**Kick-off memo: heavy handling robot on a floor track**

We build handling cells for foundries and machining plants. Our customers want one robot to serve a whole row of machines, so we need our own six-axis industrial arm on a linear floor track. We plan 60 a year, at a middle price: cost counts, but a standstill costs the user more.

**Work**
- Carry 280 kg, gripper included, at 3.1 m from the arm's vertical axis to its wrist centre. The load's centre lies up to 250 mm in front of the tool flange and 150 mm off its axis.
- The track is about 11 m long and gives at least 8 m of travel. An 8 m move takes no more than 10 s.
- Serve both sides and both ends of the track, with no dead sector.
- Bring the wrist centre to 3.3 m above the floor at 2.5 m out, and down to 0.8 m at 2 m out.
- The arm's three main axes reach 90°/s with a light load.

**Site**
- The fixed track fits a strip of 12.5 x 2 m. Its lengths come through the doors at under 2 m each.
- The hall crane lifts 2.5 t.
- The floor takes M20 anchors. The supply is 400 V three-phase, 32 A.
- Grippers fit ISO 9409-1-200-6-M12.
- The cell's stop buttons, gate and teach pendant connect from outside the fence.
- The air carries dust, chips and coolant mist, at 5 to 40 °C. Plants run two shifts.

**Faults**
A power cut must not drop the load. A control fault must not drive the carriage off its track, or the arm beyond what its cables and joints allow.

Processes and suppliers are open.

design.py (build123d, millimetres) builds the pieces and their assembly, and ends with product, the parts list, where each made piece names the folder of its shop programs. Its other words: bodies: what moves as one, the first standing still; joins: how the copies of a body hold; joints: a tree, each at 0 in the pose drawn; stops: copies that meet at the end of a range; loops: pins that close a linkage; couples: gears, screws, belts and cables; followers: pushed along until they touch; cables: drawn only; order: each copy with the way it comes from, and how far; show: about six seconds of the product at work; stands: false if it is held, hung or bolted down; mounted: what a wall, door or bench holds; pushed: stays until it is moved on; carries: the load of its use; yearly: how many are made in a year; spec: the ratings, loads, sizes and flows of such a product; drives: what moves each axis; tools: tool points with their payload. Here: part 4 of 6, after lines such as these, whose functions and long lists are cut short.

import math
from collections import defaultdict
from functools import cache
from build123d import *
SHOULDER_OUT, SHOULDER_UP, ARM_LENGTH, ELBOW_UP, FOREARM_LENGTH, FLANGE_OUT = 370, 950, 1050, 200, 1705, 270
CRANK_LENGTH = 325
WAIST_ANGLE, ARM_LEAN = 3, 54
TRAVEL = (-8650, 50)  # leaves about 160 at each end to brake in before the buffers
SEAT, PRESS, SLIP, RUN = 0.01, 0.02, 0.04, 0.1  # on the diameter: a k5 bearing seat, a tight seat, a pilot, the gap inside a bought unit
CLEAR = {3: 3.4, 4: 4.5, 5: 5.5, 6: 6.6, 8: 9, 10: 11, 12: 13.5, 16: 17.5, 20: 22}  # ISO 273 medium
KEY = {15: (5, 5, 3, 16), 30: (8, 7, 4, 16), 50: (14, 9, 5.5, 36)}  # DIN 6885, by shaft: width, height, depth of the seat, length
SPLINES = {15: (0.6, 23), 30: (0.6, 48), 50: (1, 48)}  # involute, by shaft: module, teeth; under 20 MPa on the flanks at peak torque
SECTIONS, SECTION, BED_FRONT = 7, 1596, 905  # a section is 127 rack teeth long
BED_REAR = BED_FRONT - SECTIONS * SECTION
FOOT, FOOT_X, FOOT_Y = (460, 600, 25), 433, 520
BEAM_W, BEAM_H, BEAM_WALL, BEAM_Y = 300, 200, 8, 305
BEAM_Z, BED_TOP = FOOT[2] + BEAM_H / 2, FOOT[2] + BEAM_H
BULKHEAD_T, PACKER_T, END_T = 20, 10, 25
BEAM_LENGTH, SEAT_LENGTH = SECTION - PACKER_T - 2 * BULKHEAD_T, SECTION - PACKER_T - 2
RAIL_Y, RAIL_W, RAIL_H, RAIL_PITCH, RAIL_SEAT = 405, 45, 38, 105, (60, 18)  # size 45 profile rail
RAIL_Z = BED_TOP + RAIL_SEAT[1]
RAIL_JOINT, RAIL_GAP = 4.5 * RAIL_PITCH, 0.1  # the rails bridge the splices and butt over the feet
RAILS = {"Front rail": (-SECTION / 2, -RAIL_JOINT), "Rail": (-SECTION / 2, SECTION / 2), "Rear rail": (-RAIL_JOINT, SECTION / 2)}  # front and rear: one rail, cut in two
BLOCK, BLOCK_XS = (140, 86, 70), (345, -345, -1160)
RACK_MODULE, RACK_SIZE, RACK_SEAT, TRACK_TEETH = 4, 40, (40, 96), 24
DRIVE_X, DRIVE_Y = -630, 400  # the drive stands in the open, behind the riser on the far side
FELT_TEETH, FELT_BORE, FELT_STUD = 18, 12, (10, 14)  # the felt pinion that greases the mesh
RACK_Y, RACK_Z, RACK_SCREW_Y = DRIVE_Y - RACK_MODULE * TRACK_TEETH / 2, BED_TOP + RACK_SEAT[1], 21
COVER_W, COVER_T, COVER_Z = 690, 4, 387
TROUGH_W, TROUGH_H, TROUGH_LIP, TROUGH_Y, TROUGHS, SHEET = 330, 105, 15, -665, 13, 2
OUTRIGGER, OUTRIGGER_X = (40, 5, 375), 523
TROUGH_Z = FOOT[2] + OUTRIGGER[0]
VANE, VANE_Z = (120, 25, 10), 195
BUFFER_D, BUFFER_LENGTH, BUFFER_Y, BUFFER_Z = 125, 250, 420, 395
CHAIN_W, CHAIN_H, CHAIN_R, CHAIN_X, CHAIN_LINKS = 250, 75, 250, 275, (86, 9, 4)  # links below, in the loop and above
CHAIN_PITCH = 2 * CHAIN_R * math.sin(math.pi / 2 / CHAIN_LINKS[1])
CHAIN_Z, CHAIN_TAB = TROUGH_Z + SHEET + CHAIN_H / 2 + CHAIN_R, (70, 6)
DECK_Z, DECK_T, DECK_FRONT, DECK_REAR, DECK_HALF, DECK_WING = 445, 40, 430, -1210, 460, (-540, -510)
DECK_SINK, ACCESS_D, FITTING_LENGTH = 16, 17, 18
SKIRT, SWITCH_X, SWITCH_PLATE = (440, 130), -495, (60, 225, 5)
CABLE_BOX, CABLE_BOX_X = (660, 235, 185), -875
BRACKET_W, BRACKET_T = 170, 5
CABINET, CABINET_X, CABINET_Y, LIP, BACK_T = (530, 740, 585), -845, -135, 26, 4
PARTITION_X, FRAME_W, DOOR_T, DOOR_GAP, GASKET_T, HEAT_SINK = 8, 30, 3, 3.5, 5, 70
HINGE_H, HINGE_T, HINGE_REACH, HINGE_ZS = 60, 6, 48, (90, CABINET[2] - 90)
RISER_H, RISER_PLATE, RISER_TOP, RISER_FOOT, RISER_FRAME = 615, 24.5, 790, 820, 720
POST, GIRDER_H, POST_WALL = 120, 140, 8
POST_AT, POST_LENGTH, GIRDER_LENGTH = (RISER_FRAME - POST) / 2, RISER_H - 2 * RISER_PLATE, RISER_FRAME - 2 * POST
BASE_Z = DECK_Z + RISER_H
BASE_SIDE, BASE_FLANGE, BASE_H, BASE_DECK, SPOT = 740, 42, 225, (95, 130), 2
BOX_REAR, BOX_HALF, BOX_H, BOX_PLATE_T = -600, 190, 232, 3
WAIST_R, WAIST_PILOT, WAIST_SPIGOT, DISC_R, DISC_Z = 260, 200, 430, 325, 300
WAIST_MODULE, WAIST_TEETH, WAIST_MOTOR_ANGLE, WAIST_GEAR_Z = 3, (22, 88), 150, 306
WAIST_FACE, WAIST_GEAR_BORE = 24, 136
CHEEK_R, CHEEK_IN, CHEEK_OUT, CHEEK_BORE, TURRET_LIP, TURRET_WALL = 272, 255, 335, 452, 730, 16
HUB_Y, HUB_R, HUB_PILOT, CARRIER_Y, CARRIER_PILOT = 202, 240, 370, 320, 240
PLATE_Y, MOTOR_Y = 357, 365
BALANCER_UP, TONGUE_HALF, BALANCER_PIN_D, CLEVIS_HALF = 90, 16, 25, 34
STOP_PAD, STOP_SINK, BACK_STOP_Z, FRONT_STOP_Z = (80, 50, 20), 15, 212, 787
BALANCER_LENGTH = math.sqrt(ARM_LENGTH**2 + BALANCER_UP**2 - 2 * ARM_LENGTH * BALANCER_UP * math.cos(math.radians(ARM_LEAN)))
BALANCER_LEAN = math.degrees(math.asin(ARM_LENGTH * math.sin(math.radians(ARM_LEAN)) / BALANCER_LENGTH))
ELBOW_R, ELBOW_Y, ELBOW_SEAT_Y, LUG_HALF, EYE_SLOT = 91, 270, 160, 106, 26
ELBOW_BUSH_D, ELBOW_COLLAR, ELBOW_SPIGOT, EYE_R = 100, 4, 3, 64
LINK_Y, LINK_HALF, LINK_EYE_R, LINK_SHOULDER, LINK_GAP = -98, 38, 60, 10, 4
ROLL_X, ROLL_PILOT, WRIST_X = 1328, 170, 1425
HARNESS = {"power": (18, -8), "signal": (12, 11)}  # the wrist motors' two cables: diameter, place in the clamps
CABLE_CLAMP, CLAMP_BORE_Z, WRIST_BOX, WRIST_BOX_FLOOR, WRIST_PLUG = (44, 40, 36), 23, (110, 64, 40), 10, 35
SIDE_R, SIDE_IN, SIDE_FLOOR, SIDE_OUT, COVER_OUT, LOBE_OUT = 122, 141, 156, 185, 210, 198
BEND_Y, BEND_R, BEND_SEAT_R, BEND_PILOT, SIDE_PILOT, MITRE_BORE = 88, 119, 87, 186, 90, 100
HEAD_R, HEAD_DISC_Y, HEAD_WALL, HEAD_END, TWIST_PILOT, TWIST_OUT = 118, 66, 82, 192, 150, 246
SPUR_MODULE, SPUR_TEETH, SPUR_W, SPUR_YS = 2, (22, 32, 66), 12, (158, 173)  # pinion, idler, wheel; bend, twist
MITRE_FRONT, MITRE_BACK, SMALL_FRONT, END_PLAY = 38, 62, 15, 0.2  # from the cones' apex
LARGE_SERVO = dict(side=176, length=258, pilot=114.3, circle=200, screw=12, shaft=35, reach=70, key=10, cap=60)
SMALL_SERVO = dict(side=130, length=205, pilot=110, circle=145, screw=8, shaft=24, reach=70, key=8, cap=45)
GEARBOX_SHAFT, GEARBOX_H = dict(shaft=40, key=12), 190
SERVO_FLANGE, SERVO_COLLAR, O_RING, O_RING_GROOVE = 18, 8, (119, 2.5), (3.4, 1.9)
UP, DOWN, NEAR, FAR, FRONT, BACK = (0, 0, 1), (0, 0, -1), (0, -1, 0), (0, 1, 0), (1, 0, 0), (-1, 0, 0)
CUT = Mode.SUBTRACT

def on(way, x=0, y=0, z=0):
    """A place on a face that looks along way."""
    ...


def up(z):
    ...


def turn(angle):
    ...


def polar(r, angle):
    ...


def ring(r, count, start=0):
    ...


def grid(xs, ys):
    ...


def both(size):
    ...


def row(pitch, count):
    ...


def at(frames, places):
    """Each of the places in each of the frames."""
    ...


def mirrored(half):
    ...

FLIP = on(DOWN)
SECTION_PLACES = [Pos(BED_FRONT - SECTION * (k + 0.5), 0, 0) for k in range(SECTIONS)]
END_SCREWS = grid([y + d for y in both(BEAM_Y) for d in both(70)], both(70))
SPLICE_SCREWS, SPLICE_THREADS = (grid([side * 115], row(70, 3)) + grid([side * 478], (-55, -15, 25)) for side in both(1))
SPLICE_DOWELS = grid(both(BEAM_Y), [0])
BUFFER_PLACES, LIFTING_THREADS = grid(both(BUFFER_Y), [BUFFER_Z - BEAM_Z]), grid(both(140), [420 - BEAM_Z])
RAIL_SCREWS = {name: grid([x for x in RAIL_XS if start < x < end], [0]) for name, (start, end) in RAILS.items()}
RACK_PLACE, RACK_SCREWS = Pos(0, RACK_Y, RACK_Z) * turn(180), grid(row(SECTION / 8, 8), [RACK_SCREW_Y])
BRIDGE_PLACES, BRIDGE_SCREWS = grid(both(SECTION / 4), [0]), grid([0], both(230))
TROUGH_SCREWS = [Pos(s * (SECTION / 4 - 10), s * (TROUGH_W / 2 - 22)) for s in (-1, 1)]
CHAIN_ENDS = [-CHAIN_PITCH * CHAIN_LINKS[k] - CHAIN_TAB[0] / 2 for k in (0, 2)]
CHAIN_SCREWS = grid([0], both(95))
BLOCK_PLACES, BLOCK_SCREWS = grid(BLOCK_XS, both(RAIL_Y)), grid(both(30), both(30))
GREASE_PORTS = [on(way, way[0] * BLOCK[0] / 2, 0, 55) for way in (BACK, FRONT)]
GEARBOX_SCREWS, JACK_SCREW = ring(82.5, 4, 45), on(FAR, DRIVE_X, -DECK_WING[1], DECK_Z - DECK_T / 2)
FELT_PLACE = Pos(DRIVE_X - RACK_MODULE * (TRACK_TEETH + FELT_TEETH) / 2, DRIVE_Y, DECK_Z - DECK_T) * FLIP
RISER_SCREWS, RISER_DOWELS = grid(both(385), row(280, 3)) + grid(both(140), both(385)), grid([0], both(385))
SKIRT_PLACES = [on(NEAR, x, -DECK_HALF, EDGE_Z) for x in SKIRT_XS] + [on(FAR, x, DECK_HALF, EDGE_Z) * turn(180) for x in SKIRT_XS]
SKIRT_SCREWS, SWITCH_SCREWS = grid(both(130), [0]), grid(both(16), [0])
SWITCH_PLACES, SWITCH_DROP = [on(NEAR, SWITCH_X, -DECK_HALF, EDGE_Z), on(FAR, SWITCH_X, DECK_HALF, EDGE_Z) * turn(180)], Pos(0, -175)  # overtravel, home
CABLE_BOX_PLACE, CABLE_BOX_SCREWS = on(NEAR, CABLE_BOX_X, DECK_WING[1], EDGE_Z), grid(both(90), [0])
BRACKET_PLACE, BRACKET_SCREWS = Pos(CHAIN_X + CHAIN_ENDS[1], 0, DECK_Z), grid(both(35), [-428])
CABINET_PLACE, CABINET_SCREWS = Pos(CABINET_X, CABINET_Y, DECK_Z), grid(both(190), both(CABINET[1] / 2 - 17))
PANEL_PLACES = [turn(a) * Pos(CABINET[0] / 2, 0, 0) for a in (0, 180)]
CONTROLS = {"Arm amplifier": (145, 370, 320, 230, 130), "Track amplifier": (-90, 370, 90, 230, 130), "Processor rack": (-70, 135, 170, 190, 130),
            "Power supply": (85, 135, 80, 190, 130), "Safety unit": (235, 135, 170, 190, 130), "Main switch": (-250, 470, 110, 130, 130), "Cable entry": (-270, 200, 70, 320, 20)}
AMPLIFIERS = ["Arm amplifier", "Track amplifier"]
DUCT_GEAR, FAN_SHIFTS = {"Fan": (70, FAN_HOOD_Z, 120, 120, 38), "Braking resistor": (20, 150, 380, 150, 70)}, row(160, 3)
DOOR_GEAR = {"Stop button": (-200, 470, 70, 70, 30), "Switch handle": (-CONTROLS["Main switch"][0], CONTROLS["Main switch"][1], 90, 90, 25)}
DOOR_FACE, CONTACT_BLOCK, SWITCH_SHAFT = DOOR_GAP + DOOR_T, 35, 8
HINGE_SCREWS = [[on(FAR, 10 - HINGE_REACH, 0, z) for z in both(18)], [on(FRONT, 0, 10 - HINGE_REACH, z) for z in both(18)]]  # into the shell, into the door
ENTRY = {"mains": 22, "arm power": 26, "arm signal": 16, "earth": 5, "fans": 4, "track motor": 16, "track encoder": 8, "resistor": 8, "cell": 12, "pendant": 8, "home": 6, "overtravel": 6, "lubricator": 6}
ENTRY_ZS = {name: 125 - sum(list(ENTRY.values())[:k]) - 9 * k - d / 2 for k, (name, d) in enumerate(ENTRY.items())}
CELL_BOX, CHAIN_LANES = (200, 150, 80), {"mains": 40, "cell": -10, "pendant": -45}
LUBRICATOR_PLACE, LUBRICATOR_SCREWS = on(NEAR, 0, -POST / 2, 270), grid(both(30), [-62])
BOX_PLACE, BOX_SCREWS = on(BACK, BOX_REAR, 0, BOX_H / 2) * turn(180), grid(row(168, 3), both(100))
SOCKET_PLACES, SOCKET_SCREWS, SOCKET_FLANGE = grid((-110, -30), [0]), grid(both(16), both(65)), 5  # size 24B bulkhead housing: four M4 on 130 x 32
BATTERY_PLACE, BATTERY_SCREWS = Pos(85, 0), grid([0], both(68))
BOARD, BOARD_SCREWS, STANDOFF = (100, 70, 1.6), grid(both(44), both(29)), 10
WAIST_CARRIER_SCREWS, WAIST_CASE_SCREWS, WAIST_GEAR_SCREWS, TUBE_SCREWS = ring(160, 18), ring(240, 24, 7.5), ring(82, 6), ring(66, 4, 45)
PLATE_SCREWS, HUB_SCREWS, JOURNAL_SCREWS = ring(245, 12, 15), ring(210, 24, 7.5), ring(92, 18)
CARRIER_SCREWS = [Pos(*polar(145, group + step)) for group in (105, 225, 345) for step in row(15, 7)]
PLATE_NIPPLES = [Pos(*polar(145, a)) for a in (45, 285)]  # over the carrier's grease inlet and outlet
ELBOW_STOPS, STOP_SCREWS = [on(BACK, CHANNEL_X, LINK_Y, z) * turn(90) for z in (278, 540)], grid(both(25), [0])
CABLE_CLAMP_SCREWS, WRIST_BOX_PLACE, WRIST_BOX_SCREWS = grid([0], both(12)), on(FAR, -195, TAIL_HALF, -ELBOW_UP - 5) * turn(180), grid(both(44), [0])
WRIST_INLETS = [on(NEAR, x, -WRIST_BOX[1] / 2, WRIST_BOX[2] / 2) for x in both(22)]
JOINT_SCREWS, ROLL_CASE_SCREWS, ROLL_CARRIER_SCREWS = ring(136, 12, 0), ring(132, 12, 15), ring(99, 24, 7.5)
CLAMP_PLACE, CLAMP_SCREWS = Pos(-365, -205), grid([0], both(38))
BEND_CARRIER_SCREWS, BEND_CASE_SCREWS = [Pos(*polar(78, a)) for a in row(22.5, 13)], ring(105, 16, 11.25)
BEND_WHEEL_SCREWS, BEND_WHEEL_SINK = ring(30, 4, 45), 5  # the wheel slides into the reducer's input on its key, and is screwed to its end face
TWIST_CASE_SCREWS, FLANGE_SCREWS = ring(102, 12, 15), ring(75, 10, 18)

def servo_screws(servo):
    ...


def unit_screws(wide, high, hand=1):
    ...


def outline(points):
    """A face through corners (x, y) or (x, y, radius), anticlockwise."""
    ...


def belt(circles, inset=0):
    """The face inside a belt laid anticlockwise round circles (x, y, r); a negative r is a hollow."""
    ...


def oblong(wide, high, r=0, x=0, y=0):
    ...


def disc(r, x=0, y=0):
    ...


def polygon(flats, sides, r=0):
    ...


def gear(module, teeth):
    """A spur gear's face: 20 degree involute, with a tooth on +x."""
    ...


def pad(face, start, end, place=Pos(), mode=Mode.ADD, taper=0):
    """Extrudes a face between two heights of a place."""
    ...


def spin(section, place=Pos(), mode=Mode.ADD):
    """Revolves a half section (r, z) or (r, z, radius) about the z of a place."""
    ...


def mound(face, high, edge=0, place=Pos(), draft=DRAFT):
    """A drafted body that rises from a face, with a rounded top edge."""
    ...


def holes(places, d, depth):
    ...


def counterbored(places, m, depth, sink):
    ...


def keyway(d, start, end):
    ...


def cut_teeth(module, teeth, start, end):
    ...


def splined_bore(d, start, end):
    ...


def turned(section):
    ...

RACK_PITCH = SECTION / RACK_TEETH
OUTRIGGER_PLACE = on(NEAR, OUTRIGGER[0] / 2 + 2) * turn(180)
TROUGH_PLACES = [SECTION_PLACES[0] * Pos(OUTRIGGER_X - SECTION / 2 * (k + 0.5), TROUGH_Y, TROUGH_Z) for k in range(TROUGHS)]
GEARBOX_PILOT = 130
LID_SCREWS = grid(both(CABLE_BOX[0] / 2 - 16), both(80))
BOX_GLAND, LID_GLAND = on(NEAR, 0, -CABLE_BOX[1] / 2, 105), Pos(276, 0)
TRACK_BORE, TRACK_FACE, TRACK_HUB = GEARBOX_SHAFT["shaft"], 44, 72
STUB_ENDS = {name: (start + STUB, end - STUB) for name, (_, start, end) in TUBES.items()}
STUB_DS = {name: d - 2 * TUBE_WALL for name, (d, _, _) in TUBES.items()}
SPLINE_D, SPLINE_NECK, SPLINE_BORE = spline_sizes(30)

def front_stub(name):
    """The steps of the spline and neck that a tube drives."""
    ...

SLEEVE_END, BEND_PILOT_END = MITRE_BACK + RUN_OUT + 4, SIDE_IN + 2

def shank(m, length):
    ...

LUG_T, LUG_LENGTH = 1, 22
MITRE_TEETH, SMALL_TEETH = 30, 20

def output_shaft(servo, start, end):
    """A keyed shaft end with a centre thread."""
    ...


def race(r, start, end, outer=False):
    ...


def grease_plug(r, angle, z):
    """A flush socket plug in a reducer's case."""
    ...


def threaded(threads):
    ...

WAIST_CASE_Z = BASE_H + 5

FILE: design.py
THREADS = {
    "Waist carrier": [(at(on(DOWN, z=BASE_DECK[1]), WAIST_CARRIER_SCREWS), 16, 34)],
    "Waist input": [(at(up(WAIST_GEAR_Z), WAIST_GEAR_SCREWS), 8, 13)],
    **{f"{name} carrier": [(at(up(CARRIER_Y), CARRIER_SCREWS), 16, 32)] for name in ("Shoulder", "Elbow")},
    "Roll case": [(at(on(DOWN, z=ROLL_X), ROLL_CASE_SCREWS), 10, 26)],
    "Roll carrier": [(at(up(WRIST_X), ROLL_CARRIER_SCREWS), 10, 22)],
    "Bend carrier": [(at(up(SIDE_IN), BEND_CARRIER_SCREWS), 8, 20)],
    "Bend input": [(at(up(BEND_PILOT_END), BEND_WHEEL_SCREWS), 4, 11)],
    "Twist carrier": [(at(up(TWIST_OUT), FLANGE_SCREWS), 10, 22)],
    "Large rotor": [([on(DOWN, z=-LARGE_SERVO["reach"])], 8, 22)],
    "Small rotor": [([on(DOWN, z=-SMALL_SERVO["reach"])], 8, 22)],
    "Gearbox case": [(at(up(GEARBOX_H), servo_screws(LARGE_SERVO)), 12, 22)],
    "Gearbox output": [([on(DOWN, z=RACK_Z - 2 - DECK_Z)], 8, 22)],
    "Runner block": [(at(up(BLOCK[2]), BLOCK_SCREWS), 10, 17), (GREASE_PORTS, 6, 8)],
    "Limit switch": [(at(FLIP, SWITCH_SCREWS), 6, 12)],
    "Battery box": [(at(FLIP, BATTERY_SCREWS), 6, 12)],
    "Conduit clamp": [(at(FLIP, CLAMP_SCREWS), 8, 16)],
    "Cable clamp": [(at(FLIP, CABLE_CLAMP_SCREWS), 6, 11)],
    **{name: [(at(unit_screws(*size[2:4], -1), [FLIP]), 6, 14)] for name, size in (CONTROLS | DUCT_GEAR).items()},
    **{name: [(at(unit_screws(*size[2:4]), [FLIP]), 6, 14)] for name, size in DOOR_GEAR.items()},
}


@cache
def make_waist_case():
    with BuildPart() as case:
        spin([(220, 142), (220, WAIST_CASE_Z), (WAIST_R, WAIST_CASE_Z), (WAIST_R, DISC_Z), (WAIST_SPIGOT / 2 - SLIP, DISC_Z), (WAIST_SPIGOT / 2 - SLIP, DISC_Z + 6),
              (206, DISC_Z + 6), (206, 288)] + race(185, 142, 288, True))
        counterbored(at(on(DOWN, z=WAIST_CASE_Z), WAIST_CASE_SCREWS), 12, DISC_Z - WAIST_CASE_Z, 20)
    return case.part


@cache
def make_waist_carrier():
    z, pilot = BASE_DECK[1], WAIST_PILOT / 2 - SLIP
    with BuildPart() as carrier:
        spin([(60, z - 5), (pilot, z - 5), (pilot, z), (185, z)] + race(185, 142, 288)[1:] + race(70, 200, 288, True)[:-1] + [(70 + RUN / 2, 198), (60, 198)])
        threaded(THREADS["Waist carrier"])
    return carrier.part


@cache
def make_waist_input():
    z = WAIST_GEAR_Z
    with BuildPart() as sleeve:
        spin([(59, 200)] + race(70, 200, 288)[:-1] + [(70, 290), (95, 290), (95, z), (WAIST_GEAR_BORE / 2 - SLIP, z), (WAIST_GEAR_BORE / 2 - SLIP, z + 12), (59, z + 12)])
        threaded(THREADS["Waist input"])
    return sleeve.part


SHOULDER_FLANGE_T = 46


@cache
def make_shoulder_case():
    rim, pilot = CHEEK_BORE / 2 - 2, HUB_PILOT / 2 - SLIP
    with BuildPart() as case:
        spin([(0, HUB_Y + 0.8), (0, HUB_Y - 6), (pilot, HUB_Y - 6), (pilot, HUB_Y), (rim, HUB_Y), (rim, HUB_Y + SHOULDER_FLANGE_T), (196, HUB_Y + SHOULDER_FLANGE_T), (196, CARRIER_Y - 8)]
             + race(170, HUB_Y + 1, CARRIER_Y - 8, True)[:-1] + [(170 + RUN / 2, HUB_Y + 0.8)])
        holes(at(up(HUB_Y + SHOULDER_FLANGE_T), HUB_SCREWS), CLEAR[12], SHOULDER_FLANGE_T)
    return case.part


@cache
def make_shoulder_carrier():
    pilot = CARRIER_PILOT / 2 - SLIP
    with BuildPart() as carrier:
        spin(race(170, HUB_Y + 1, CARRIER_Y - 8)[:-1] + [(170, CARRIER_Y), (pilot, CARRIER_Y), (pilot, CARRIER_Y + 5)] + race(30, HUB_Y + 1, CARRIER_Y + 5, True))
        threaded(THREADS["Shoulder carrier"])
        holes(at(up(CARRIER_Y), PLATE_NIPPLES), 6, CARRIER_Y - HUB_Y)  # grease inlet and outlet
    return carrier.part


@cache
def make_shoulder_input():
    end, bore = MOTOR_Y - 12, LARGE_SERVO["shaft"]
    with BuildPart() as shaft:
        spin([(0, HUB_Y + 1)] + race(30, HUB_Y + 1, CARRIER_Y + 5)[:-1] + [(30, end), (0, end)])
        holes([up(end)], bore, 60)
        keyway(bore, end - 60, end)
    return shaft.part


@cache
def make_roll_case():
    pilot = ROLL_PILOT / 2 - SLIP
    with BuildPart() as case:
        spin([(40, ROLL_X - 6), (pilot, ROLL_X - 6), (pilot, ROLL_X), (150, ROLL_X), (150, ROLL_X + 32, 8), (135, ROLL_X + 48, 8), (132, WRIST_X - 4, 5)]
             + race(114, ROLL_X + 10, WRIST_X - 4, True)[:-1] + [(114 + RUN / 2, ROLL_X + 8), (40, ROLL_X + 8)])
        threaded(THREADS["Roll case"])
        grease_plug(134, 190, ROLL_X + 60)
    return case.part


@cache
def make_roll_carrier():
    with BuildPart() as carrier:
        spin(race(114, ROLL_X + 10, WRIST_X - 4)[:-1] + [(114, WRIST_X), (60, WRIST_X), (60, WRIST_X - 5), (25 + RUN / 2, WRIST_X - 5)] + race(25, ROLL_X + 10, WRIST_X - 12, True)[1:])
        threaded(THREADS["Roll carrier"])
    return carrier.part


@cache
def make_roll_input():
    stub, ((tip, start), (neck, shoulder)) = STUB_ENDS["roll"][1], front_stub("roll")
    with BuildPart() as sleeve:
        spin([(19, stub), (tip / 2, stub), (tip / 2, start), (neck / 2, start), (neck / 2, shoulder), (25, shoulder)] + race(25, ROLL_X + 10, WRIST_X - 12)[1:] + [(19, WRIST_X - 12)])
        cut_teeth(*SPLINES[STUB_DS["roll"]], stub, start)
    return sleeve.part


BEND_CASE_OUT = SIDE_IN - 3


@cache
def make_bend_case():
    pilot = BEND_PILOT / 2 - SLIP
    with BuildPart() as case:
        spin([(28, BEND_Y + 0.8), (28, BEND_Y - 4), (pilot, BEND_Y - 4), (pilot, BEND_Y), (BEND_R, BEND_Y), (BEND_R, BEND_CASE_OUT)]
             + race(87, BEND_Y + 1, BEND_CASE_OUT, True)[:-1] + [(87 + RUN / 2, BEND_Y + 0.8)])
        counterbored(at(up(BEND_CASE_OUT), BEND_CASE_SCREWS), 8, BEND_CASE_OUT - BEND_Y, 10)
    return case.part


@cache
def make_bend_carrier():
    pilot = SIDE_PILOT / 2 - SLIP
    with BuildPart() as carrier:
        spin(race(87, BEND_Y + 1, BEND_CASE_OUT)[:-1] + [(87, SIDE_IN), (pilot, SIDE_IN), (pilot, BEND_PILOT_END)] + race(35, BEND_Y + 1, BEND_PILOT_END, True))
        threaded(THREADS["Bend carrier"])
    return carrier.part


@cache
def make_bend_input():
    with BuildPart() as sleeve:
        spin([(25, BEND_Y + 1)] + race(35, BEND_Y + 1, BEND_PILOT_END) + [(25, BEND_PILOT_END)])
        keyway(50, BEND_Y, BEND_PILOT_END)
        threaded(THREADS["Bend input"])
    return sleeve.part


TWIST_CASE_OUT = TWIST_OUT - 6


@cache
def make_twist_case():
    pilot = TWIST_PILOT / 2 - SLIP
    with BuildPart() as case:
        spin([(32, HEAD_END - 30), (pilot, HEAD_END - 30), (pilot, HEAD_END), (113, HEAD_END), (113, TWIST_CASE_OUT, 2)]
             + race(86, HEAD_END + 8, TWIST_CASE_OUT, True)[:-1] + [(86 + RUN / 2, HEAD_END + 6), (32, HEAD_END + 6)])
        counterbored(at(up(TWIST_CASE_OUT), TWIST_CASE_SCREWS), 8, TWIST_CASE_OUT - HEAD_END, 9)
        grease_plug(113, 30, HEAD_END + 26)
    return case.part


@cache
def make_twist_carrier():
    with BuildPart() as carrier:
        spin(race(86, HEAD_END + 8, TWIST_CASE_OUT)[:-1] + [(86, TWIST_OUT), (45, TWIST_OUT), (45, TWIST_OUT - 5), (0, TWIST_OUT - 5), (0, 232), (24 + RUN / 2, 232)] + race(24, HEAD_END + 8, 230, True)[1:])
        threaded(THREADS["Twist carrier"])
    return carrier.part


@cache
def make_twist_input():
    start = HEAD_END - 29
    with BuildPart() as shaft:
        spin([(0, start), (24, start)] + race(24, HEAD_END + 8, 230)[1:] + [(0, 230)])
        holes([on(DOWN, z=start)], SPLINE_BORE, 31)
        splined_bore(30, start, start + 31)
    return shaft.part


@cache
def make_gearbox_case():
    pilot = GEARBOX_PILOT / 2 - SLIP
    with BuildPart() as case:
        pad(oblong(142, 142, 10), 0, 16)
        pad(oblong(176, 176, 18), GEARBOX_H - 25, GEARBOX_H)
        holes([up(GEARBOX_H)], 120, GEARBOX_H)
        spin([(pilot, -30), (pilot, 0), (68, 0), (68, GEARBOX_H), (LARGE_SERVO["pilot"] / 2, GEARBOX_H), (LARGE_SERVO["pilot"] / 2, GEARBOX_H - 12)]
             + race(30, 90, GEARBOX_H - 12, True)[:-1] + race(30, -30, 89.8, True)[1:])
        holes(at(up(16), GEARBOX_SCREWS), CLEAR[12], 16)
        threaded(THREADS["Gearbox case"])
    return case.part


PINION_Z = RACK_Z - 2 - DECK_Z


@cache
def make_gearbox_output():
    with BuildPart() as shaft:
        output_shaft(GEARBOX_SHAFT, PINION_Z, PINION_Z + TRACK_HUB + 1)
        spin([(0, PINION_Z + TRACK_HUB), (30, PINION_Z + TRACK_HUB)] + race(30, -30, 89.8)[1:] + [(0, 89.8)])
    return shaft.part


@cache
def make_gearbox_input():
    end, bore = GEARBOX_H - 12, LARGE_SERVO["shaft"]
    with BuildPart() as shaft:
        spin([(0, 90)] + race(30, 90, end) + [(0, end)])
        holes([up(end)], bore, 60)
        keyway(bore, end - 60, end)
    return shaft.part


# The spring is changed with the arm braked and folded: it is let down at its valve, its pin is drawn, it is screwed out of its eye,
# and it is lifted out through the fork's open back, where the gauge is read too
BARREL, EYE_NECK, EYE_THREAD = (370, 630), 100, (24, 2, 34)  # from the elbow; diameter, pitch, length


@cache
def make_balancer_eye():
    """Stays on the elbow; its z points to the turret."""
    with BuildPart() as eye:
        pad(disc(EYE_R), *both(EYE_SLOT - 1), on(NEAR))
        pad(disc(20), 0, EYE_NECK)
        holes([on(NEAR, y=-EYE_SLOT)], ELBOW_BUSH_D, 2 * EYE_SLOT)
        holes([up(EYE_NECK)], EYE_THREAD[0], EYE_THREAD[2] + 4)
    return eye.part


@cache
def make_balancer_barrel():
    """Gauge and valve stand in the lower arm's open fork. Let down, the barrel is screwed out of its eye, and with the elbow folded the spring is drawn out behind the fork."""
    d, _, length = EYE_THREAD
    with BuildPart() as barrel:
        spin([(0, EYE_NECK - length), (d / 2, EYE_NECK - length), (d / 2, EYE_NECK), (17, EYE_NECK), (17, BARREL[0]), (40, BARREL[0], 3), (40, BARREL[1], 4), (12 + RUN / 2, BARREL[1]),
              (12 + RUN / 2, BARREL[1] - 50), (32 + RUN / 2, BARREL[1] - 50), (32 + RUN / 2, BARREL[1] - 170), (0, BARREL[1] - 170)])
        for z in (EYE_NECK, EYE_NECK + 30):
            pad(polygon(36, 6), z, z + 12)  # lock nut and spanner flats
        for y in both(30):
            pad(disc(6, 0, y), BARREL[0] - 26, BARREL[0])  # charging valve, and the gauge's stem
        pad(disc(20, -39, BARREL[0] - 36), *both(11), on(FRONT))  # gauge
    return barrel.part


@cache
def make_balancer_rod():
    piston = BARREL[1] - 120
    with BuildPart() as rod:
        pad(belt([(0, BALANCER_LENGTH, 24), (0, BALANCER_LENGTH - 62, 16)]), *both(CLEVIS_HALF), on(NEAR))
        pad(oblong(80, 100, 0, 0, BALANCER_LENGTH - 5), *both(TONGUE_HALF + 1.5), on(NEAR), CUT)
        spin([(0, piston), (32, piston), (32, piston + 30), (12, piston + 30), (12, BALANCER_LENGTH - 65), (0, BALANCER_LENGTH - 65)])
        holes([on(NEAR, 0, -CLEVIS_HALF, BALANCER_LENGTH)], BALANCER_PIN_D + SLIP, 2 * CLEVIS_HALF)
    return rod.part


# ================================================================ bought units of the track
def rail_section(gap=0):
    half = RAIL_W / 2 + gap
    return outline(mirrored([(half, 0), (half, 13), (half - 5, 18), (half - 5, 22 - gap), (half, 27 - gap), (half, 34), (half - 4, RAIL_H + gap)]))


@cache
def make_rail(name):
    start, end = RAILS[name]
    with BuildPart() as rail:
        pad(rail_section(), start + RAIL_GAP / 2, end - RAIL_GAP / 2, on(FRONT))
        counterbored(at(up(RAIL_H), RAIL_SCREWS[name]), 12, RAIL_H, 17)
    return rail.part


@cache
def make_runner_block():
    long, wide, high = BLOCK
    with BuildPart() as block:
        pad(oblong(wide, high - 10, 0, 0, high / 2 + 5), *both(long / 2 - 18), on(FRONT))
        pad(oblong(wide - 3, high - 13, 3, 0, high / 2 + 4), *both(long / 2), on(FRONT))  # end caps and wipers
        pad(rail_section(RUN / 2), *both(long / 2), on(FRONT), CUT)
        threaded(THREADS["Runner block"])
    return block.part


@cache
def make_buffer():
    return turned(shank(12, END_T) + [(BUFFER_D / 2, 0), (BUFFER_D / 2 - 2, BUFFER_LENGTH, 10), (0, BUFFER_LENGTH)])


@cache
def make_line_fitting(m):
    """Takes a 6 mm grease line."""
    with BuildPart() as fitting:
        spin(shank(m, m) + [(5, 0.5), (5, FITTING_LENGTH), (0, FITTING_LENGTH)])
        pad(polygon(m + 5, 6), 0, 6)
        holes([up(FITTING_LENGTH)], 3, FITTING_LENGTH + m)
    return fitting.part


FELT_SPAN = [DECK_Z - DECK_T - RACK_Z - z for z in (RACK_SIZE, 0)]


@cache
def make_felt_axle():
    """Hangs under the deck; the grease passes down its bore and out into the felt."""
    (top, bottom), r = FELT_SPAN, FELT_BORE / 2 - RUN / 2
    with BuildPart() as axle:
        spin(shank(*FELT_STUD) + [(10, 0), (10, top - END_PLAY), (r, top - END_PLAY), (r, bottom + END_PLAY), (10, bottom + END_PLAY), (10, bottom + 4), (0, bottom + 4)])
        holes([up(sum(FELT_SPAN) / 2 + 3)], 4, bottom + FELT_STUD[1])
        holes([on(FRONT, FELT_BORE, 0, sum(FELT_SPAN) / 2)], 3, 2 * FELT_BORE)
    return axle.part


@cache
def make_felt_pinion():
    with BuildPart() as pinion:
        pad(gear(RACK_MODULE, FELT_TEETH), *FELT_SPAN)
        holes([up(FELT_SPAN[1])], FELT_BORE, RACK_SIZE)
    return pinion.part


def chain_links(pins, end):
    """Links of the energy chain from pin to pin, with an end bracket; the origin is the middle of the loop."""
    links = [Pos((a[0] + b[0]) / 2, (a[1] + b[1]) / 2) * turn(math.degrees(math.atan2(b[1] - a[1], b[0] - a[0]))) for a, b in zip(pins, pins[1:])]
    half, high = CHAIN_PITCH / 2, CHAIN_H / 2
    bracket = Pos(CHAIN_ENDS[end], 0, both(CHAIN_R)[end] - high + CHAIN_TAB[1])

    def edge(side):
        return [tuple((link * Pos(x, side * z)).position)[:2] for link in links for x, z in ((10 - half, high), (half - 10, high), (half - 7, high - 7))]

    with BuildPart() as chain:
        for side in (-1, 1):
            pad(outline(pins[:1] + edge(-1) + pins[-1:] + edge(1)[::-1]), *sorted((side * (CHAIN_W / 2 - 16), side * CHAIN_W / 2)), on(NEAR))
        pad(Sketch([link * oblong(46, 7, y=z) for link in links for z in both(high - 4)]), *both(CHAIN_W / 2 - 8), on(NEAR))  # cross bars
        pad(oblong(CHAIN_TAB[0] + 18, CHAIN_W - 4, 0, 9), -CHAIN_TAB[1], 0, bracket)
        holes(at(bracket, CHAIN_SCREWS), CLEAR[8], CHAIN_TAB[1])
    return chain.part


@cache
def make_chain_run():
    return chain_links([(-CHAIN_PITCH * k, -CHAIN_R) for k in range(CHAIN_LINKS[0], -1, -1)], 0)


@cache
def make_chain_loop():
    _, loop, above = CHAIN_LINKS
    return chain_links([polar(CHAIN_R, 180 * k / loop - 90) for k in range(loop + 1)] + [(-CHAIN_PITCH * k, CHAIN_R) for k in range(1, above + 1)], 1)


@cache
def make_limit_switch():
    with BuildPart() as switch:
        pad(oblong(56, 70, 4, y=-12), 0, 30)
        threaded(THREADS["Limit switch"])
    return switch.part


@cache
def make_lubricator():
    with BuildPart() as pump:
        pad(oblong(86, 190, 6, y=15), 0, 6)
        pad(oblong(130, 85, 14), 6, 150)
        pad(disc(36), -175, -60, on(FRONT, y=8, z=85))  # motor
        pad(disc(30, 10, -25), 150, 172)  # gauge
        pad(disc(26, 10, -25), 170, 172, mode=CUT)
        pad(disc(24), 60, 80, on(FRONT, y=-5, z=85))  # pressure switch
        pad(oblong(56, 24, 4, -130, 48), 60, 110)  # the motor's terminal box
        pad(oblong(70, 50, 4, 20, -66), 60, 120)  # distributor
        holes(at(up(6), LUBRICATOR_SCREWS), CLEAR[8], 6)
    return pump.part


@cache
def make_reservoir():
    with BuildPart() as jar:
        spin([(0, 0), (58, 0), (58, 12), (55, 12), (55, 180), (58, 180), (58, 200, 6), (0, 200)], on(FAR, 0, 42.5, 85))
    return jar.part


@cache
def make_control_unit(name):
    wide, high, deep = (CONTROLS | DUCT_GEAR | DOOR_GEAR)[name][2:]
    with BuildPart() as unit:
        pad(oblong(wide, high, 4), 0, deep)
        if name == "Fan":
            holes(at(up(deep), ring(37, 6)), 34, deep)
        elif name == "Cable entry":
            for lead, d in ENTRY.items():
                holes([Pos(0, -ENTRY_ZS[lead], deep)], d + RUN, deep)
        elif name in DOOR_GEAR:
            spin([(0, deep), (12, deep), (12, deep + 12), (22, deep + 12), (20, deep + 26, 6), (0, deep + 26)])  # knob
        else:
            for y in both(high / 2 - 25):
                pad(oblong(wide - 24, 22, 2, y=y), deep, deep + 14)  # plugs and shrouded terminals
        if name in AMPLIFIERS:
            pad(Sketch([oblong(3, high - 56, x=x) for x in row(10, wide // 10 - 3)]), -HEAT_SINK, 0)
        elif name == "Main switch":
            pad(oblong(SWITCH_SHAFT, SWITCH_SHAFT), deep, CABINET[0] / 2 + PARTITION_X + DOOR_FACE + 12)
        elif name == "Switch handle":
            pad(oblong(SWITCH_SHAFT + 0.4, SWITCH_SHAFT + 0.4), 0, 20, mode=CUT)
        elif name == "Stop button":
            pad(disc(11), -CONTACT_BLOCK, 0)
        threaded(THREADS[name])
    return unit.part


@cache
def make_hinge_leaf(on_door):
    """A corner hinge; the origin is the door's outer edge."""
    side, half = (1 if on_door else -1), HINGE_H / 2
    leaf = [(-HINGE_REACH, 0), (-1, 0), (-1, HINGE_T), (-HINGE_REACH, HINGE_T)]
    neck = [(-2, 0.5), (HINGE_T, 0.5), (HINGE_T, HINGE_T), (-2, HINGE_T)]
    with BuildPart() as hinge_leaf:
        pad(outline([p[::-side] for p in leaf]), -half, half)
        for face in (outline([p[::-side] for p in neck]), disc(HINGE_T, HINGE_T, HINGE_T)):
            pad(face, *sorted((0, side * half)))
        pad(disc(3 + RUN / 2 * on_door, HINGE_T, HINGE_T), 0, half - 5 + on_door, mode=CUT if on_door else Mode.ADD)
        holes(at(HINGE_SCREWS[on_door], [up(HINGE_T)]), CLEAR[4], HINGE_T)
    return hinge_leaf.part


@cache
def make_cell_box():
    """Stands at the trough's rear end; the supply, the cell's circuits and the teach pendant plug into its rear"""
    long, wide, high = CELL_BOX
    with BuildPart() as box:
        pad(oblong(long, wide, 8), 0, high)
        pad(oblong(CHAIN_TAB[0], CHAIN_W - 20, 6), 0, CHAIN_TAB[1])
        for lead, y in CHAIN_LANES.items():
            pad(disc(ENTRY[lead] / 2 + 8, y, CHAIN_H / 2), *both(long / 2 + 25), on(FRONT))  # socket and gland
        holes(at(up(CHAIN_TAB[1]), CHAIN_SCREWS), CLEAR[8], CHAIN_TAB[1])
    return box.part


@cache
def make_socket():
    with BuildPart() as socket:
        pad(oblong(45, 142, 4), 0, SOCKET_FLANGE)
        pad(oblong(43, 120, 8), SOCKET_FLANGE, 26)
        pad(oblong(43, 120, 8), 26, 62, taper=3)  # the cable's hood
        pad(oblong(33, 104, 3), -20, 0)
        holes(at(up(SOCKET_FLANGE), SOCKET_SCREWS), CLEAR[4], SOCKET_FLANGE)
    return socket.part


@cache
def make_battery_box():
    with BuildPart() as box:
        add(mound(oblong(110, 160, 8), 46, 4))
        threaded(THREADS["Battery box"])
    return box.part


@cache
def make_conduit_clamp():
    with BuildPart() as clamp:
        pad(oblong(80, 96, 4), 0, 18)
        pad(oblong(88, 88, 22, y=50), *both(40), on(FRONT))
        holes([on(FRONT, 40, 0, 54)], 56, 80)
        threaded(THREADS["Conduit clamp"])
    return clamp.part


@cache
def make_cable_clamp():
    wide, long, high = CABLE_CLAMP
    with BuildPart() as clamp:
        pad(oblong(wide, long, 4), 0, high)
        for d, x in HARNESS.values():
            holes([on(FAR, x, long / 2, CLAMP_BORE_Z)], d + RUN, long)
        threaded(THREADS["Cable clamp"])
    return clamp.part


@cache
def make_wrist_box():
    """The harness plugs in below, and the motors' six short leads leave at the top"""
    long, high, deep = WRIST_BOX
    with BuildPart() as box:
        pad(oblong(long, high, 5), 0, deep)
        for place, (d, _) in zip(WRIST_INLETS, HARNESS.values()):
            pad(disc(d / 2 + 7), 0, WRIST_PLUG, place)
        counterbored(at(up(deep), WRIST_BOX_SCREWS), 6, deep, deep - WRIST_BOX_FLOOR)
    return box.part


@cache
def make_stop_pad():
    long, wide, thick = STOP_PAD
    with BuildPart() as stop:
        add(mound(oblong(long, wide, 5), thick, 3))
        counterbored(at(up(thick), STOP_SCREWS), 8, thick, STOP_SINK)
    return stop.part


# ================================================================ frames of the links
SITE = turn(-90)  # the sizes run with x along the bed; the machine stands with its front end toward -y
BASE = up(BASE_Z)
TURRET = BASE * turn(WAIST_ANGLE)
SHOULDER = TURRET * Pos(SHOULDER_OUT, 0, SHOULDER_UP)
ARM = SHOULDER * Rot(0, -ARM_LEAN, 0)
LINK = SHOULDER * Pos(-CRANK_LENGTH, LINK_Y, 0) * Rot(0, -ARM_LEAN, 0)
ELBOW = ARM * up(ARM_LENGTH) * Rot(0, ARM_LEAN, 0)
BALANCER = ELBOW * Rot(0, -BALANCER_LEAN, 0) * FLIP
ANCHOR = SHOULDER * on(NEAR, z=BALANCER_UP)
FOREARM = ELBOW * up(ELBOW_UP)
ROLL = FOREARM * on(FRONT)
WRIST = FOREARM * Pos(FOREARM_LENGTH, 0, 0)
BEND, TWIST = WRIST * on(NEAR), WRIST * on(DOWN)
DRIVE = Pos(DRIVE_X, DRIVE_Y, DECK_Z)
LOOP = Pos(CHAIN_X, TROUGH_Y, CHAIN_Z)
CABLE_BOX_AT = Pos(CABLE_BOX_X, DECK_WING[1] - CABLE_BOX[1] / 2, DECK_Z - SHEET - CABLE_BOX[2])
BACK_PANEL, DOOR = at(CABINET_PLACE, PANEL_PLACES)
PARTITION, DOOR_OUTSIDE = CABINET_PLACE * Pos(PARTITION_X, 0), DOOR * Pos(DOOR_FACE, 0)
CELL_BOX_AT = LOOP * Pos(CHAIN_ENDS[0] - 3 * SECTION / 2, 0, -CHAIN_R - CHAIN_H / 2)
TRACK_MOTOR = DRIVE * up(GEARBOX_H) * turn(90)
BLOCK_PORTS = [block * GREASE_PORTS[block.position.X < 0] for block in at(up(RAIL_Z), BLOCK_PLACES)]
FELT_PORT = FELT_PLACE * FLIP * up(DECK_T)
CONNECTORS = BASE * BOX_PLACE
BOARD_PLACE = CONNECTORS * BATTERY_PLACE * up(BOX_PLATE_T) * FLIP * up(STANDOFF)


def meshed(teeth, angle, toward, mate_teeth, back=None):
    """How far a gear is turned so that it meshes with one that is turned by angle and faces it at toward."""
    return (toward + 180 if back is None else back) + (180 - (angle - toward) * teeth) / mate_teeth


SECTION_OF_DRIVE = int((BED_FRONT - DRIVE_X) // SECTION)
PINION_TURN = 270 + 360 / TRACK_TEETH * (0.5 - (DRIVE_X - SECTION_PLACES[SECTION_OF_DRIVE].position.X) / RACK_PITCH)
CROSS_TURNS = [meshed(teeth, 0, 180, teeth, 180) - 180 for teeth in (MITRE_TEETH, SMALL_TEETH)]
IDLER_TURNS = [meshed(SPUR_TEETH[0], angle, 0, SPUR_TEETH[1]) for angle in CROSS_TURNS]
WHEEL_TURNS = [meshed(SPUR_TEETH[1], angle, 0, SPUR_TEETH[2]) for angle in IDLER_TURNS]
HEAD_TURN = meshed(MITRE_TEETH, WHEEL_TURNS[1], -90, MITRE_TEETH, 90)

# ================================================================ copies, joins and the order of assembly
PLACES, BODIES, JOINS = defaultdict(list), defaultdict(list), []


def spot(place):
    return [round(v, 3) for v in place.position]


def way(frame, direction=UP):
    return [round(v, 6) for v in (frame * Pos(*direction)).position - frame.position]


def copies(piece, body, places):
    """Places copies of a piece on a body, and gives their names."""
    places = places if isinstance(places, list) else [places]
    names = [f"{piece}-{len(PLACES[piece]) + k + 1}" for k in range(len(places))]
    PLACES[piece] += places
    BODIES[body] += names
    return names


def put(names, direction=UP, travel=150):
    return [{"put": names, "from": list(direction), "travel": travel}]


def fit(piece, body, places, direction=UP, travel=150):
    """Steps that bring copies in, each from that direction of its own place."""
    places, steps = places if isinstance(places, list) else [places], defaultdict(list)
    for name, place in zip(copies(piece, body, places), places):
        steps[tuple(v + 0.0 for v in way(place, direction))].append(name)
    return [step for heading, names in steps.items() for step in put(names, heading, travel)]


def each(piece, body, places, direction=UP, travel=150):
    return [step for place in places for step in fit(piece, body, place, direction, travel)]


def screws(size, body, places, kind="Screw"):
    return fit(f"{kind} {size}", body, places, travel=int(size.split("x")[1]) + 1)


def sideways(piece, body, frame, places, travel):
    """Steps for copies that come in under an overhang, toward the axis of a frame."""
    places = at(frame, places)
    return [{"put": [name], "path": [way(place, (0, 0, travel)), spot(Pos((place.position - frame.position).normalized() * 100))]} for name, place in zip(copies(piece, body, places), places)]


def buttons(size, body, places):
    return screws(size, body, places, "Button screw")


def unit(place, parts, direction=UP, travel=150):
    """The parts (piece, body) or (piece, body, turn) of one bought unit, put in together."""
    return put([copies(piece, body, place * turn(sum(angle)))[0] for piece, body, *angle in parts], way(place, direction), travel)


def bearing(size, place, inner, outer, direction=UP, travel=150):
    return unit(place, [(f"Inner ring {size}", inner), (f"Outer ring {size}", outer)], direction, travel)


def servo(size, place, body, rotor_body, angle=0):
    return unit(place, [(f"{size} stator", body), (f"{size} rotor", rotor_body, angle), (f"{size} encoder", body)])


def key(body, shaft, place, d, *heights, beyond=None):
    """Keys sit tight in their seats, P9, and are drawn size on size"""
    piece = f"Key {KEY[d][0]}"
    steps = fit(piece, body, [place * on(FRONT, d / 2 - KEY[d][2], 0, z) for z in heights], travel=200)
    join("press", last(piece, len(heights)), shaft)
    return [{"put": last(piece, 1), "path": [way(place, (8, 0, 0)), *beyond]}] if beyond else steps


def group(name, steps, direction=UP, travel=300, path=None):
    return [{"group": name, "steps": steps}, {"put": ["@" + name], "path": path} if path else put(["@" + name], direction, travel)[0]]


def last(piece, count=0):
    """The name of the newest copy of a piece, or of so many of the newest."""
    total = len(PLACES[piece])
    return [f"{piece}-{total - k}" for k in reversed(range(count))] if count else f"{piece}-{total}"


def join(kind, pieces, others):
    pieces, others = ([last(p)] if isinstance(p, str) else p for p in (pieces, others))
    count = max(len(pieces), len(others))
    JOINS.extend([pieces[k % len(pieces)], others[k % len(others)], kind] for k in range(count))

def bed_section(place):
    """One section, MAG-welded in a jig that holds the bulkheads square by their holes. From these holes its seats and their ledges are then milled, lying flat."""
    ends = [place * turn(a) * on(FRONT, BEAM_LENGTH / 2, 0, BEAM_Z) for a in (0, 180)]
    front, rear = (fit("End bulkhead" if place == SECTION_PLACES[-k] else "Bulkhead", "track", end) for k, end in enumerate(ends))
    steps = front + fit("Bed beam", "track", [place * turn(a) * Pos(0, -BEAM_Y, BEAM_Z) for a in (0, 180)], travel=250) + rear
    steps += fit("Foot plate", "track", [place * Pos(FOOT_X, 0) * turn(a) * Pos(0, -FOOT_Y) for a in (0, 180)], DOWN)
    steps += fit("Rail seat", "track", at(place * up(RAIL_Z), grid([0], both(RAIL_Y)))) + fit("Rack seat", "track", place * RACK_PLACE)
    steps += fit("Cover bridge", "track", at(place * up(COVER_Z), BRIDGE_PLACES), travel=200)
    steps += fit("Outrigger", "track", [place * Pos(OUTRIGGER_X - x, TROUGH_Y, TROUGH_Z) * OUTRIGGER_PLACE for x in (0, SECTION / 2)])
    beams = last("Bed beam", 2)
    for piece in ("Foot plate", "Rail seat", "Cover bridge"):
        join("weld", last(piece, 2), beams)
    for step in front + rear:
        join("weld", step["put"], beams)
    join("weld", last("Cover bridge", 2), beams[::-1])
    join("weld", last("Outrigger", 2), beams[:1])
    join("weld", "Rack seat", beams[1:])
    if place in (SECTION_PLACES[0], SECTION_PLACES[-1]):
        end = TRAVEL[place == SECTION_PLACES[0]]
        steps += fit("Switch vane", "track", Pos(SWITCH_X + end + math.copysign(VANE[0] / 2 + 10, end), -BEAM_Y - (BEAM_W + VANE[1]) / 2, VANE_Z), NEAR)
        join("weld", "Switch vane", beams[:1])
    if place == SECTION_PLACES[0]:
        steps += fit("Switch vane", "track", Pos(SWITCH_X + VANE[0] / 2, BEAM_Y + (BEAM_W + VANE[1]) / 2, VANE_Z), FAR)  # home
        join("weld", "Switch vane", beams[1:])
    return steps, ends


def build_track():
    steps, before = [], None
    for k, place in enumerate(SECTION_PLACES):
        if before:
            steps += fit("Long dowel", "track", at(before, SPLICE_DOWELS))
            join("press", last("Long dowel", 2), "Bulkhead")
            gap = before * up(BULKHEAD_T + PACKER_T / 2)
            steps += put(copies("Packer", "track", [gap, gap * Rot(0, 180, 0)]), BACK)
        welding, ends = bed_section(place)
        steps += group(f"bed section {k + 1}", welding, BACK)
        if before:
            steps += screws("M16x50", "track", at(at([before, ends[0]], SPLICE_SCREWS), [FLIP]))
        before = ends[1]
    lengths = [SECTION_PLACES[0] * Pos(RAIL_JOINT + SECTION * (0.5 - k), 0, RAIL_Z) for k in range(SECTIONS + 1)]
    for name, places in zip(RAILS, (lengths[:1], lengths[1:-1], lengths[-1:])):
        rails = at(places, grid([0], both(RAIL_Y)))
        steps += each(name, "track", rails) + screws("M12x35", "track", at(rails, at(up(RAIL_H - 17), RAIL_SCREWS[name])))
    racks = at(SECTION_PLACES, [RACK_PLACE])
    # Each rack slides 0.5 either way on its screws, and is set to the one before with a counter-rack; friction then holds 43 kN, against the drive's 18
    steps += fit("Rack", "track", racks) + screws("M10x45", "track", at(racks, at(up(RACK_SIZE - 11), RACK_SCREWS)))
    covers = at(SECTION_PLACES, [up(COVER_Z + COVER_T)])
    steps += fit("Track cover", "track", covers) + buttons("M5x10", "track", at(at(covers, BRIDGE_PLACES), BRIDGE_SCREWS))
    steps += fit("Trough", "track", TROUGH_PLACES) + buttons("M5x10", "track", at(TROUGH_PLACES, at(up(SHEET), TROUGH_SCREWS)))
    steps += each("Runner block", "carriage", at(up(RAIL_Z), BLOCK_PLACES)[::-1], FRONT, 2200)
    ends = [on(FRONT, BED_FRONT, 0, BEAM_Z), on(BACK, BED_REAR, 0, BEAM_Z) * turn(180)]
    steps += fit("End plate", "track", ends) + fit("Washer M20", "track", at(ends, at(up(END_T), END_SCREWS)))
    steps += fit("Hex bolt M20x50", "track", at(ends, at(up(END_T + 3), END_SCREWS)))
    return steps + fit("Buffer", "track", at(at(ends, BUFFER_PLACES), [FLIP]), travel=30)


def clinch_nuts(sheet, frame, places, out):
    """They come in through the open side of a folded sheet, and round its flange."""
    names = copies("Clinch nut", "carriage", at(frame, places))
    steps = [{"put": [name], "path": [way(frame * p, (0, 0, 10)), way(frame, (-p.position.X / 4 * out[2], 0, 0)), way(frame, Vector(out) * 60)]} for name, p in zip(names, places)]
    join("press", last("Clinch nut", len(places)), sheet)
    return steps


def earth_stud(sheet, place, t):
    steps = fit("Earth stud", "carriage", place, DOWN, 20)
    join("press", "Earth stud", sheet)
    return steps + fit("Earth lug", "carriage", place * up(t), travel=20) + fit("Nut M6", "carriage", place * up(t + LUG_T), travel=20)


def control_unit(name, panel, y, z, wide, high):
    return fit(name, "carriage", panel * on(BACK, -BACK_T, y, z), travel=360) + buttons("M6x12", "carriage", at(panel * on(FRONT, 0, y, z), unit_screws(wide, high)))


def build_carriage():
    blocks = at(up(DECK_Z - DECK_T), BLOCK_PLACES)
    steps = fit("Line fitting M6", "carriage", BLOCK_PORTS, travel=20) + fit("Block spacer", "carriage", blocks)
    deck = fit("Carriage plate", "carriage", Pos()) + fit("Line fitting M10", "carriage", FELT_PORT)
    deck += unit(FELT_PLACE, [("Felt axle", "carriage"), ("Felt pinion", "felt pinion", -meshed(TRACK_TEETH, PINION_TURN, 180, FELT_TEETH))])
    steps += group("deck", deck) + screws("M10x130", "carriage", at(blocks, at(up(DECK_T - DECK_SINK), BLOCK_SCREWS)))  # the blocks settle on the rails before these are tightened
    pinion = DRIVE * turn(PINION_TURN) * up(PINION_Z)
    drive = unit(DRIVE, [("Gearbox case", "carriage"), ("Gearbox output", "track pinion", PINION_TURN), ("Gearbox input", "track rotor")])
    drive += fit("Track pinion", "track pinion", pinion, DOWN) + fit("Shaft washer", "track pinion", pinion * FLIP) + screws("M8x20", "track pinion", pinion * FLIP * up(4))
    steps += group("track drive", drive) + screws("M12x35", "carriage", at(DRIVE * up(16), GEARBOX_SCREWS))
    jack = JACK_SCREW * up(DRIVE_Y + GEARBOX_PILOT / 2 - SLIP + DECK_WING[1] + 60)  # bears on the gearbox's pilot: it sets the backlash and takes the mesh's push
    steps += fit("Nut M12", "carriage", JACK_SCREW) + fit("Hex bolt M12x60", "carriage", jack, travel=65) + servo("Large", TRACK_MOTOR, "carriage", "track rotor", -90)
    steps += screws("M12x35", "carriage", at(DRIVE * up(GEARBOX_H + SERVO_FLANGE), servo_screws(LARGE_SERVO)))
    steps += fit("Skirt", "carriage", SKIRT_PLACES) + buttons("M8x16", "carriage", at(SKIRT_PLACES, at(up(SHEET), SKIRT_SCREWS)))
    for name, place in zip(("overtravel", "home"), SWITCH_PLACES):
        switch = fit("Switch plate", "carriage", place) + fit("Limit switch", "carriage", place * SWITCH_DROP * up(SWITCH_PLATE[2]))
        switch += buttons("M6x12", "carriage", at(place * SWITCH_DROP * FLIP, SWITCH_SCREWS))
        steps += group(f"{name} switch", switch, way(place), 100) + buttons("M8x16", "carriage", at(place * up(SWITCH_PLATE[2]), SWITCH_SCREWS))
    lid = CABLE_BOX_AT * up(CABLE_BOX[2] + SHEET)
    box = fit("Cable box", "carriage", CABLE_BOX_AT) + clinch_nuts("Cable box", lid, at(FLIP * up(2 * SHEET), LID_SCREWS), UP)
    steps += group("cable box", box, NEAR, 150) + buttons("M8x16", "carriage", at(CABLE_BOX_PLACE * up(SHEET), CABLE_BOX_SCREWS))
    steps += fit("Blind plug", "carriage", CABLE_BOX_AT * BOX_GLAND) + fit("Cable box lid", "carriage", lid) + buttons("M4x8", "carriage", at(lid, LID_SCREWS))
    join("press", "Blind plug", "Cable box")
    steps += fit("Blind plug", "carriage", lid * LID_GLAND)
    join("press", "Blind plug", "Cable box lid")
    return steps


def build_riser():
    """MAG-welded; both plates are ground flat after welding."""
    foot = up(DECK_Z + RISER_PLATE)
    posts = [foot * turn(90 * k) * Pos(POST_AT, -POST_AT) * turn(180 * (k > 0)) for k in range(4)]
    frame = fit("Riser foot", "carriage", foot) + fit("Riser post", "carriage", posts)
    for z in (GIRDER_H / 2, POST_LENGTH - GIRDER_H / 2):
        frame += fit("Riser girder", "carriage", [foot * turn(90 * k) * Pos(0, -POST_AT, z) for k in range(4)], NEAR)
        join("weld", last("Riser girder", 4), last("Riser post", 4))
        join("weld", last("Riser girder", 4), last("Riser post", 1) + last("Riser post", 4)[:3])
    frame += fit("Riser top", "carriage", BASE)
    join("weld", last("Riser post", 4), "Riser foot")
    join("weld", last("Riser post", 4), "Riser top")
    steps = fit("Dowel", "carriage", at(up(DECK_Z - 15), RISER_DOWELS))
    join("press", last("Dowel", 2), "Carriage plate")
    steps += group("riser", frame) + sideways("Screw M16x50", "carriage", foot, RISER_SCREWS, 51)
    pump = posts[0] * LUBRICATOR_PLACE
    steps += unit(pump, [("Lubricator", "carriage"), ("Reservoir", "carriage")]) + buttons("M8x16", "carriage", at(pump * up(6), LUBRICATOR_SCREWS))
    steps += fit("Chain bracket", "carriage", BRACKET_PLACE, NEAR) + screws("M8x20", "carriage", at(BRACKET_PLACE * up(BRACKET_T), BRACKET_SCREWS))
    steps += [{"put": copies("Chain run", "track", LOOP) + copies("Chain loop", "carriage", LOOP), "path": [[0, 0, TROUGH_H], [0, -400, 0]]}]
    for body, x, z, sheet in zip(("track", "carriage"), CHAIN_ENDS, both(CHAIN_R), (SHEET, BRACKET_T)):
        end = LOOP * Pos(x, 0, z - CHAIN_H / 2)
        steps += screws("M8x20", body, at(end * up(CHAIN_TAB[1]), CHAIN_SCREWS)) + fit("Nut M8", body, at(end * FLIP * up(sheet), CHAIN_SCREWS), travel=15)
    steps += fit("Cell box", "track", CELL_BOX_AT) + screws("M8x20", "track", at(CELL_BOX_AT * up(CHAIN_TAB[1]), CHAIN_SCREWS))
    steps += fit("Nut M8", "track", at(CELL_BOX_AT * FLIP * up(SHEET), CHAIN_SCREWS), travel=15)
    return steps
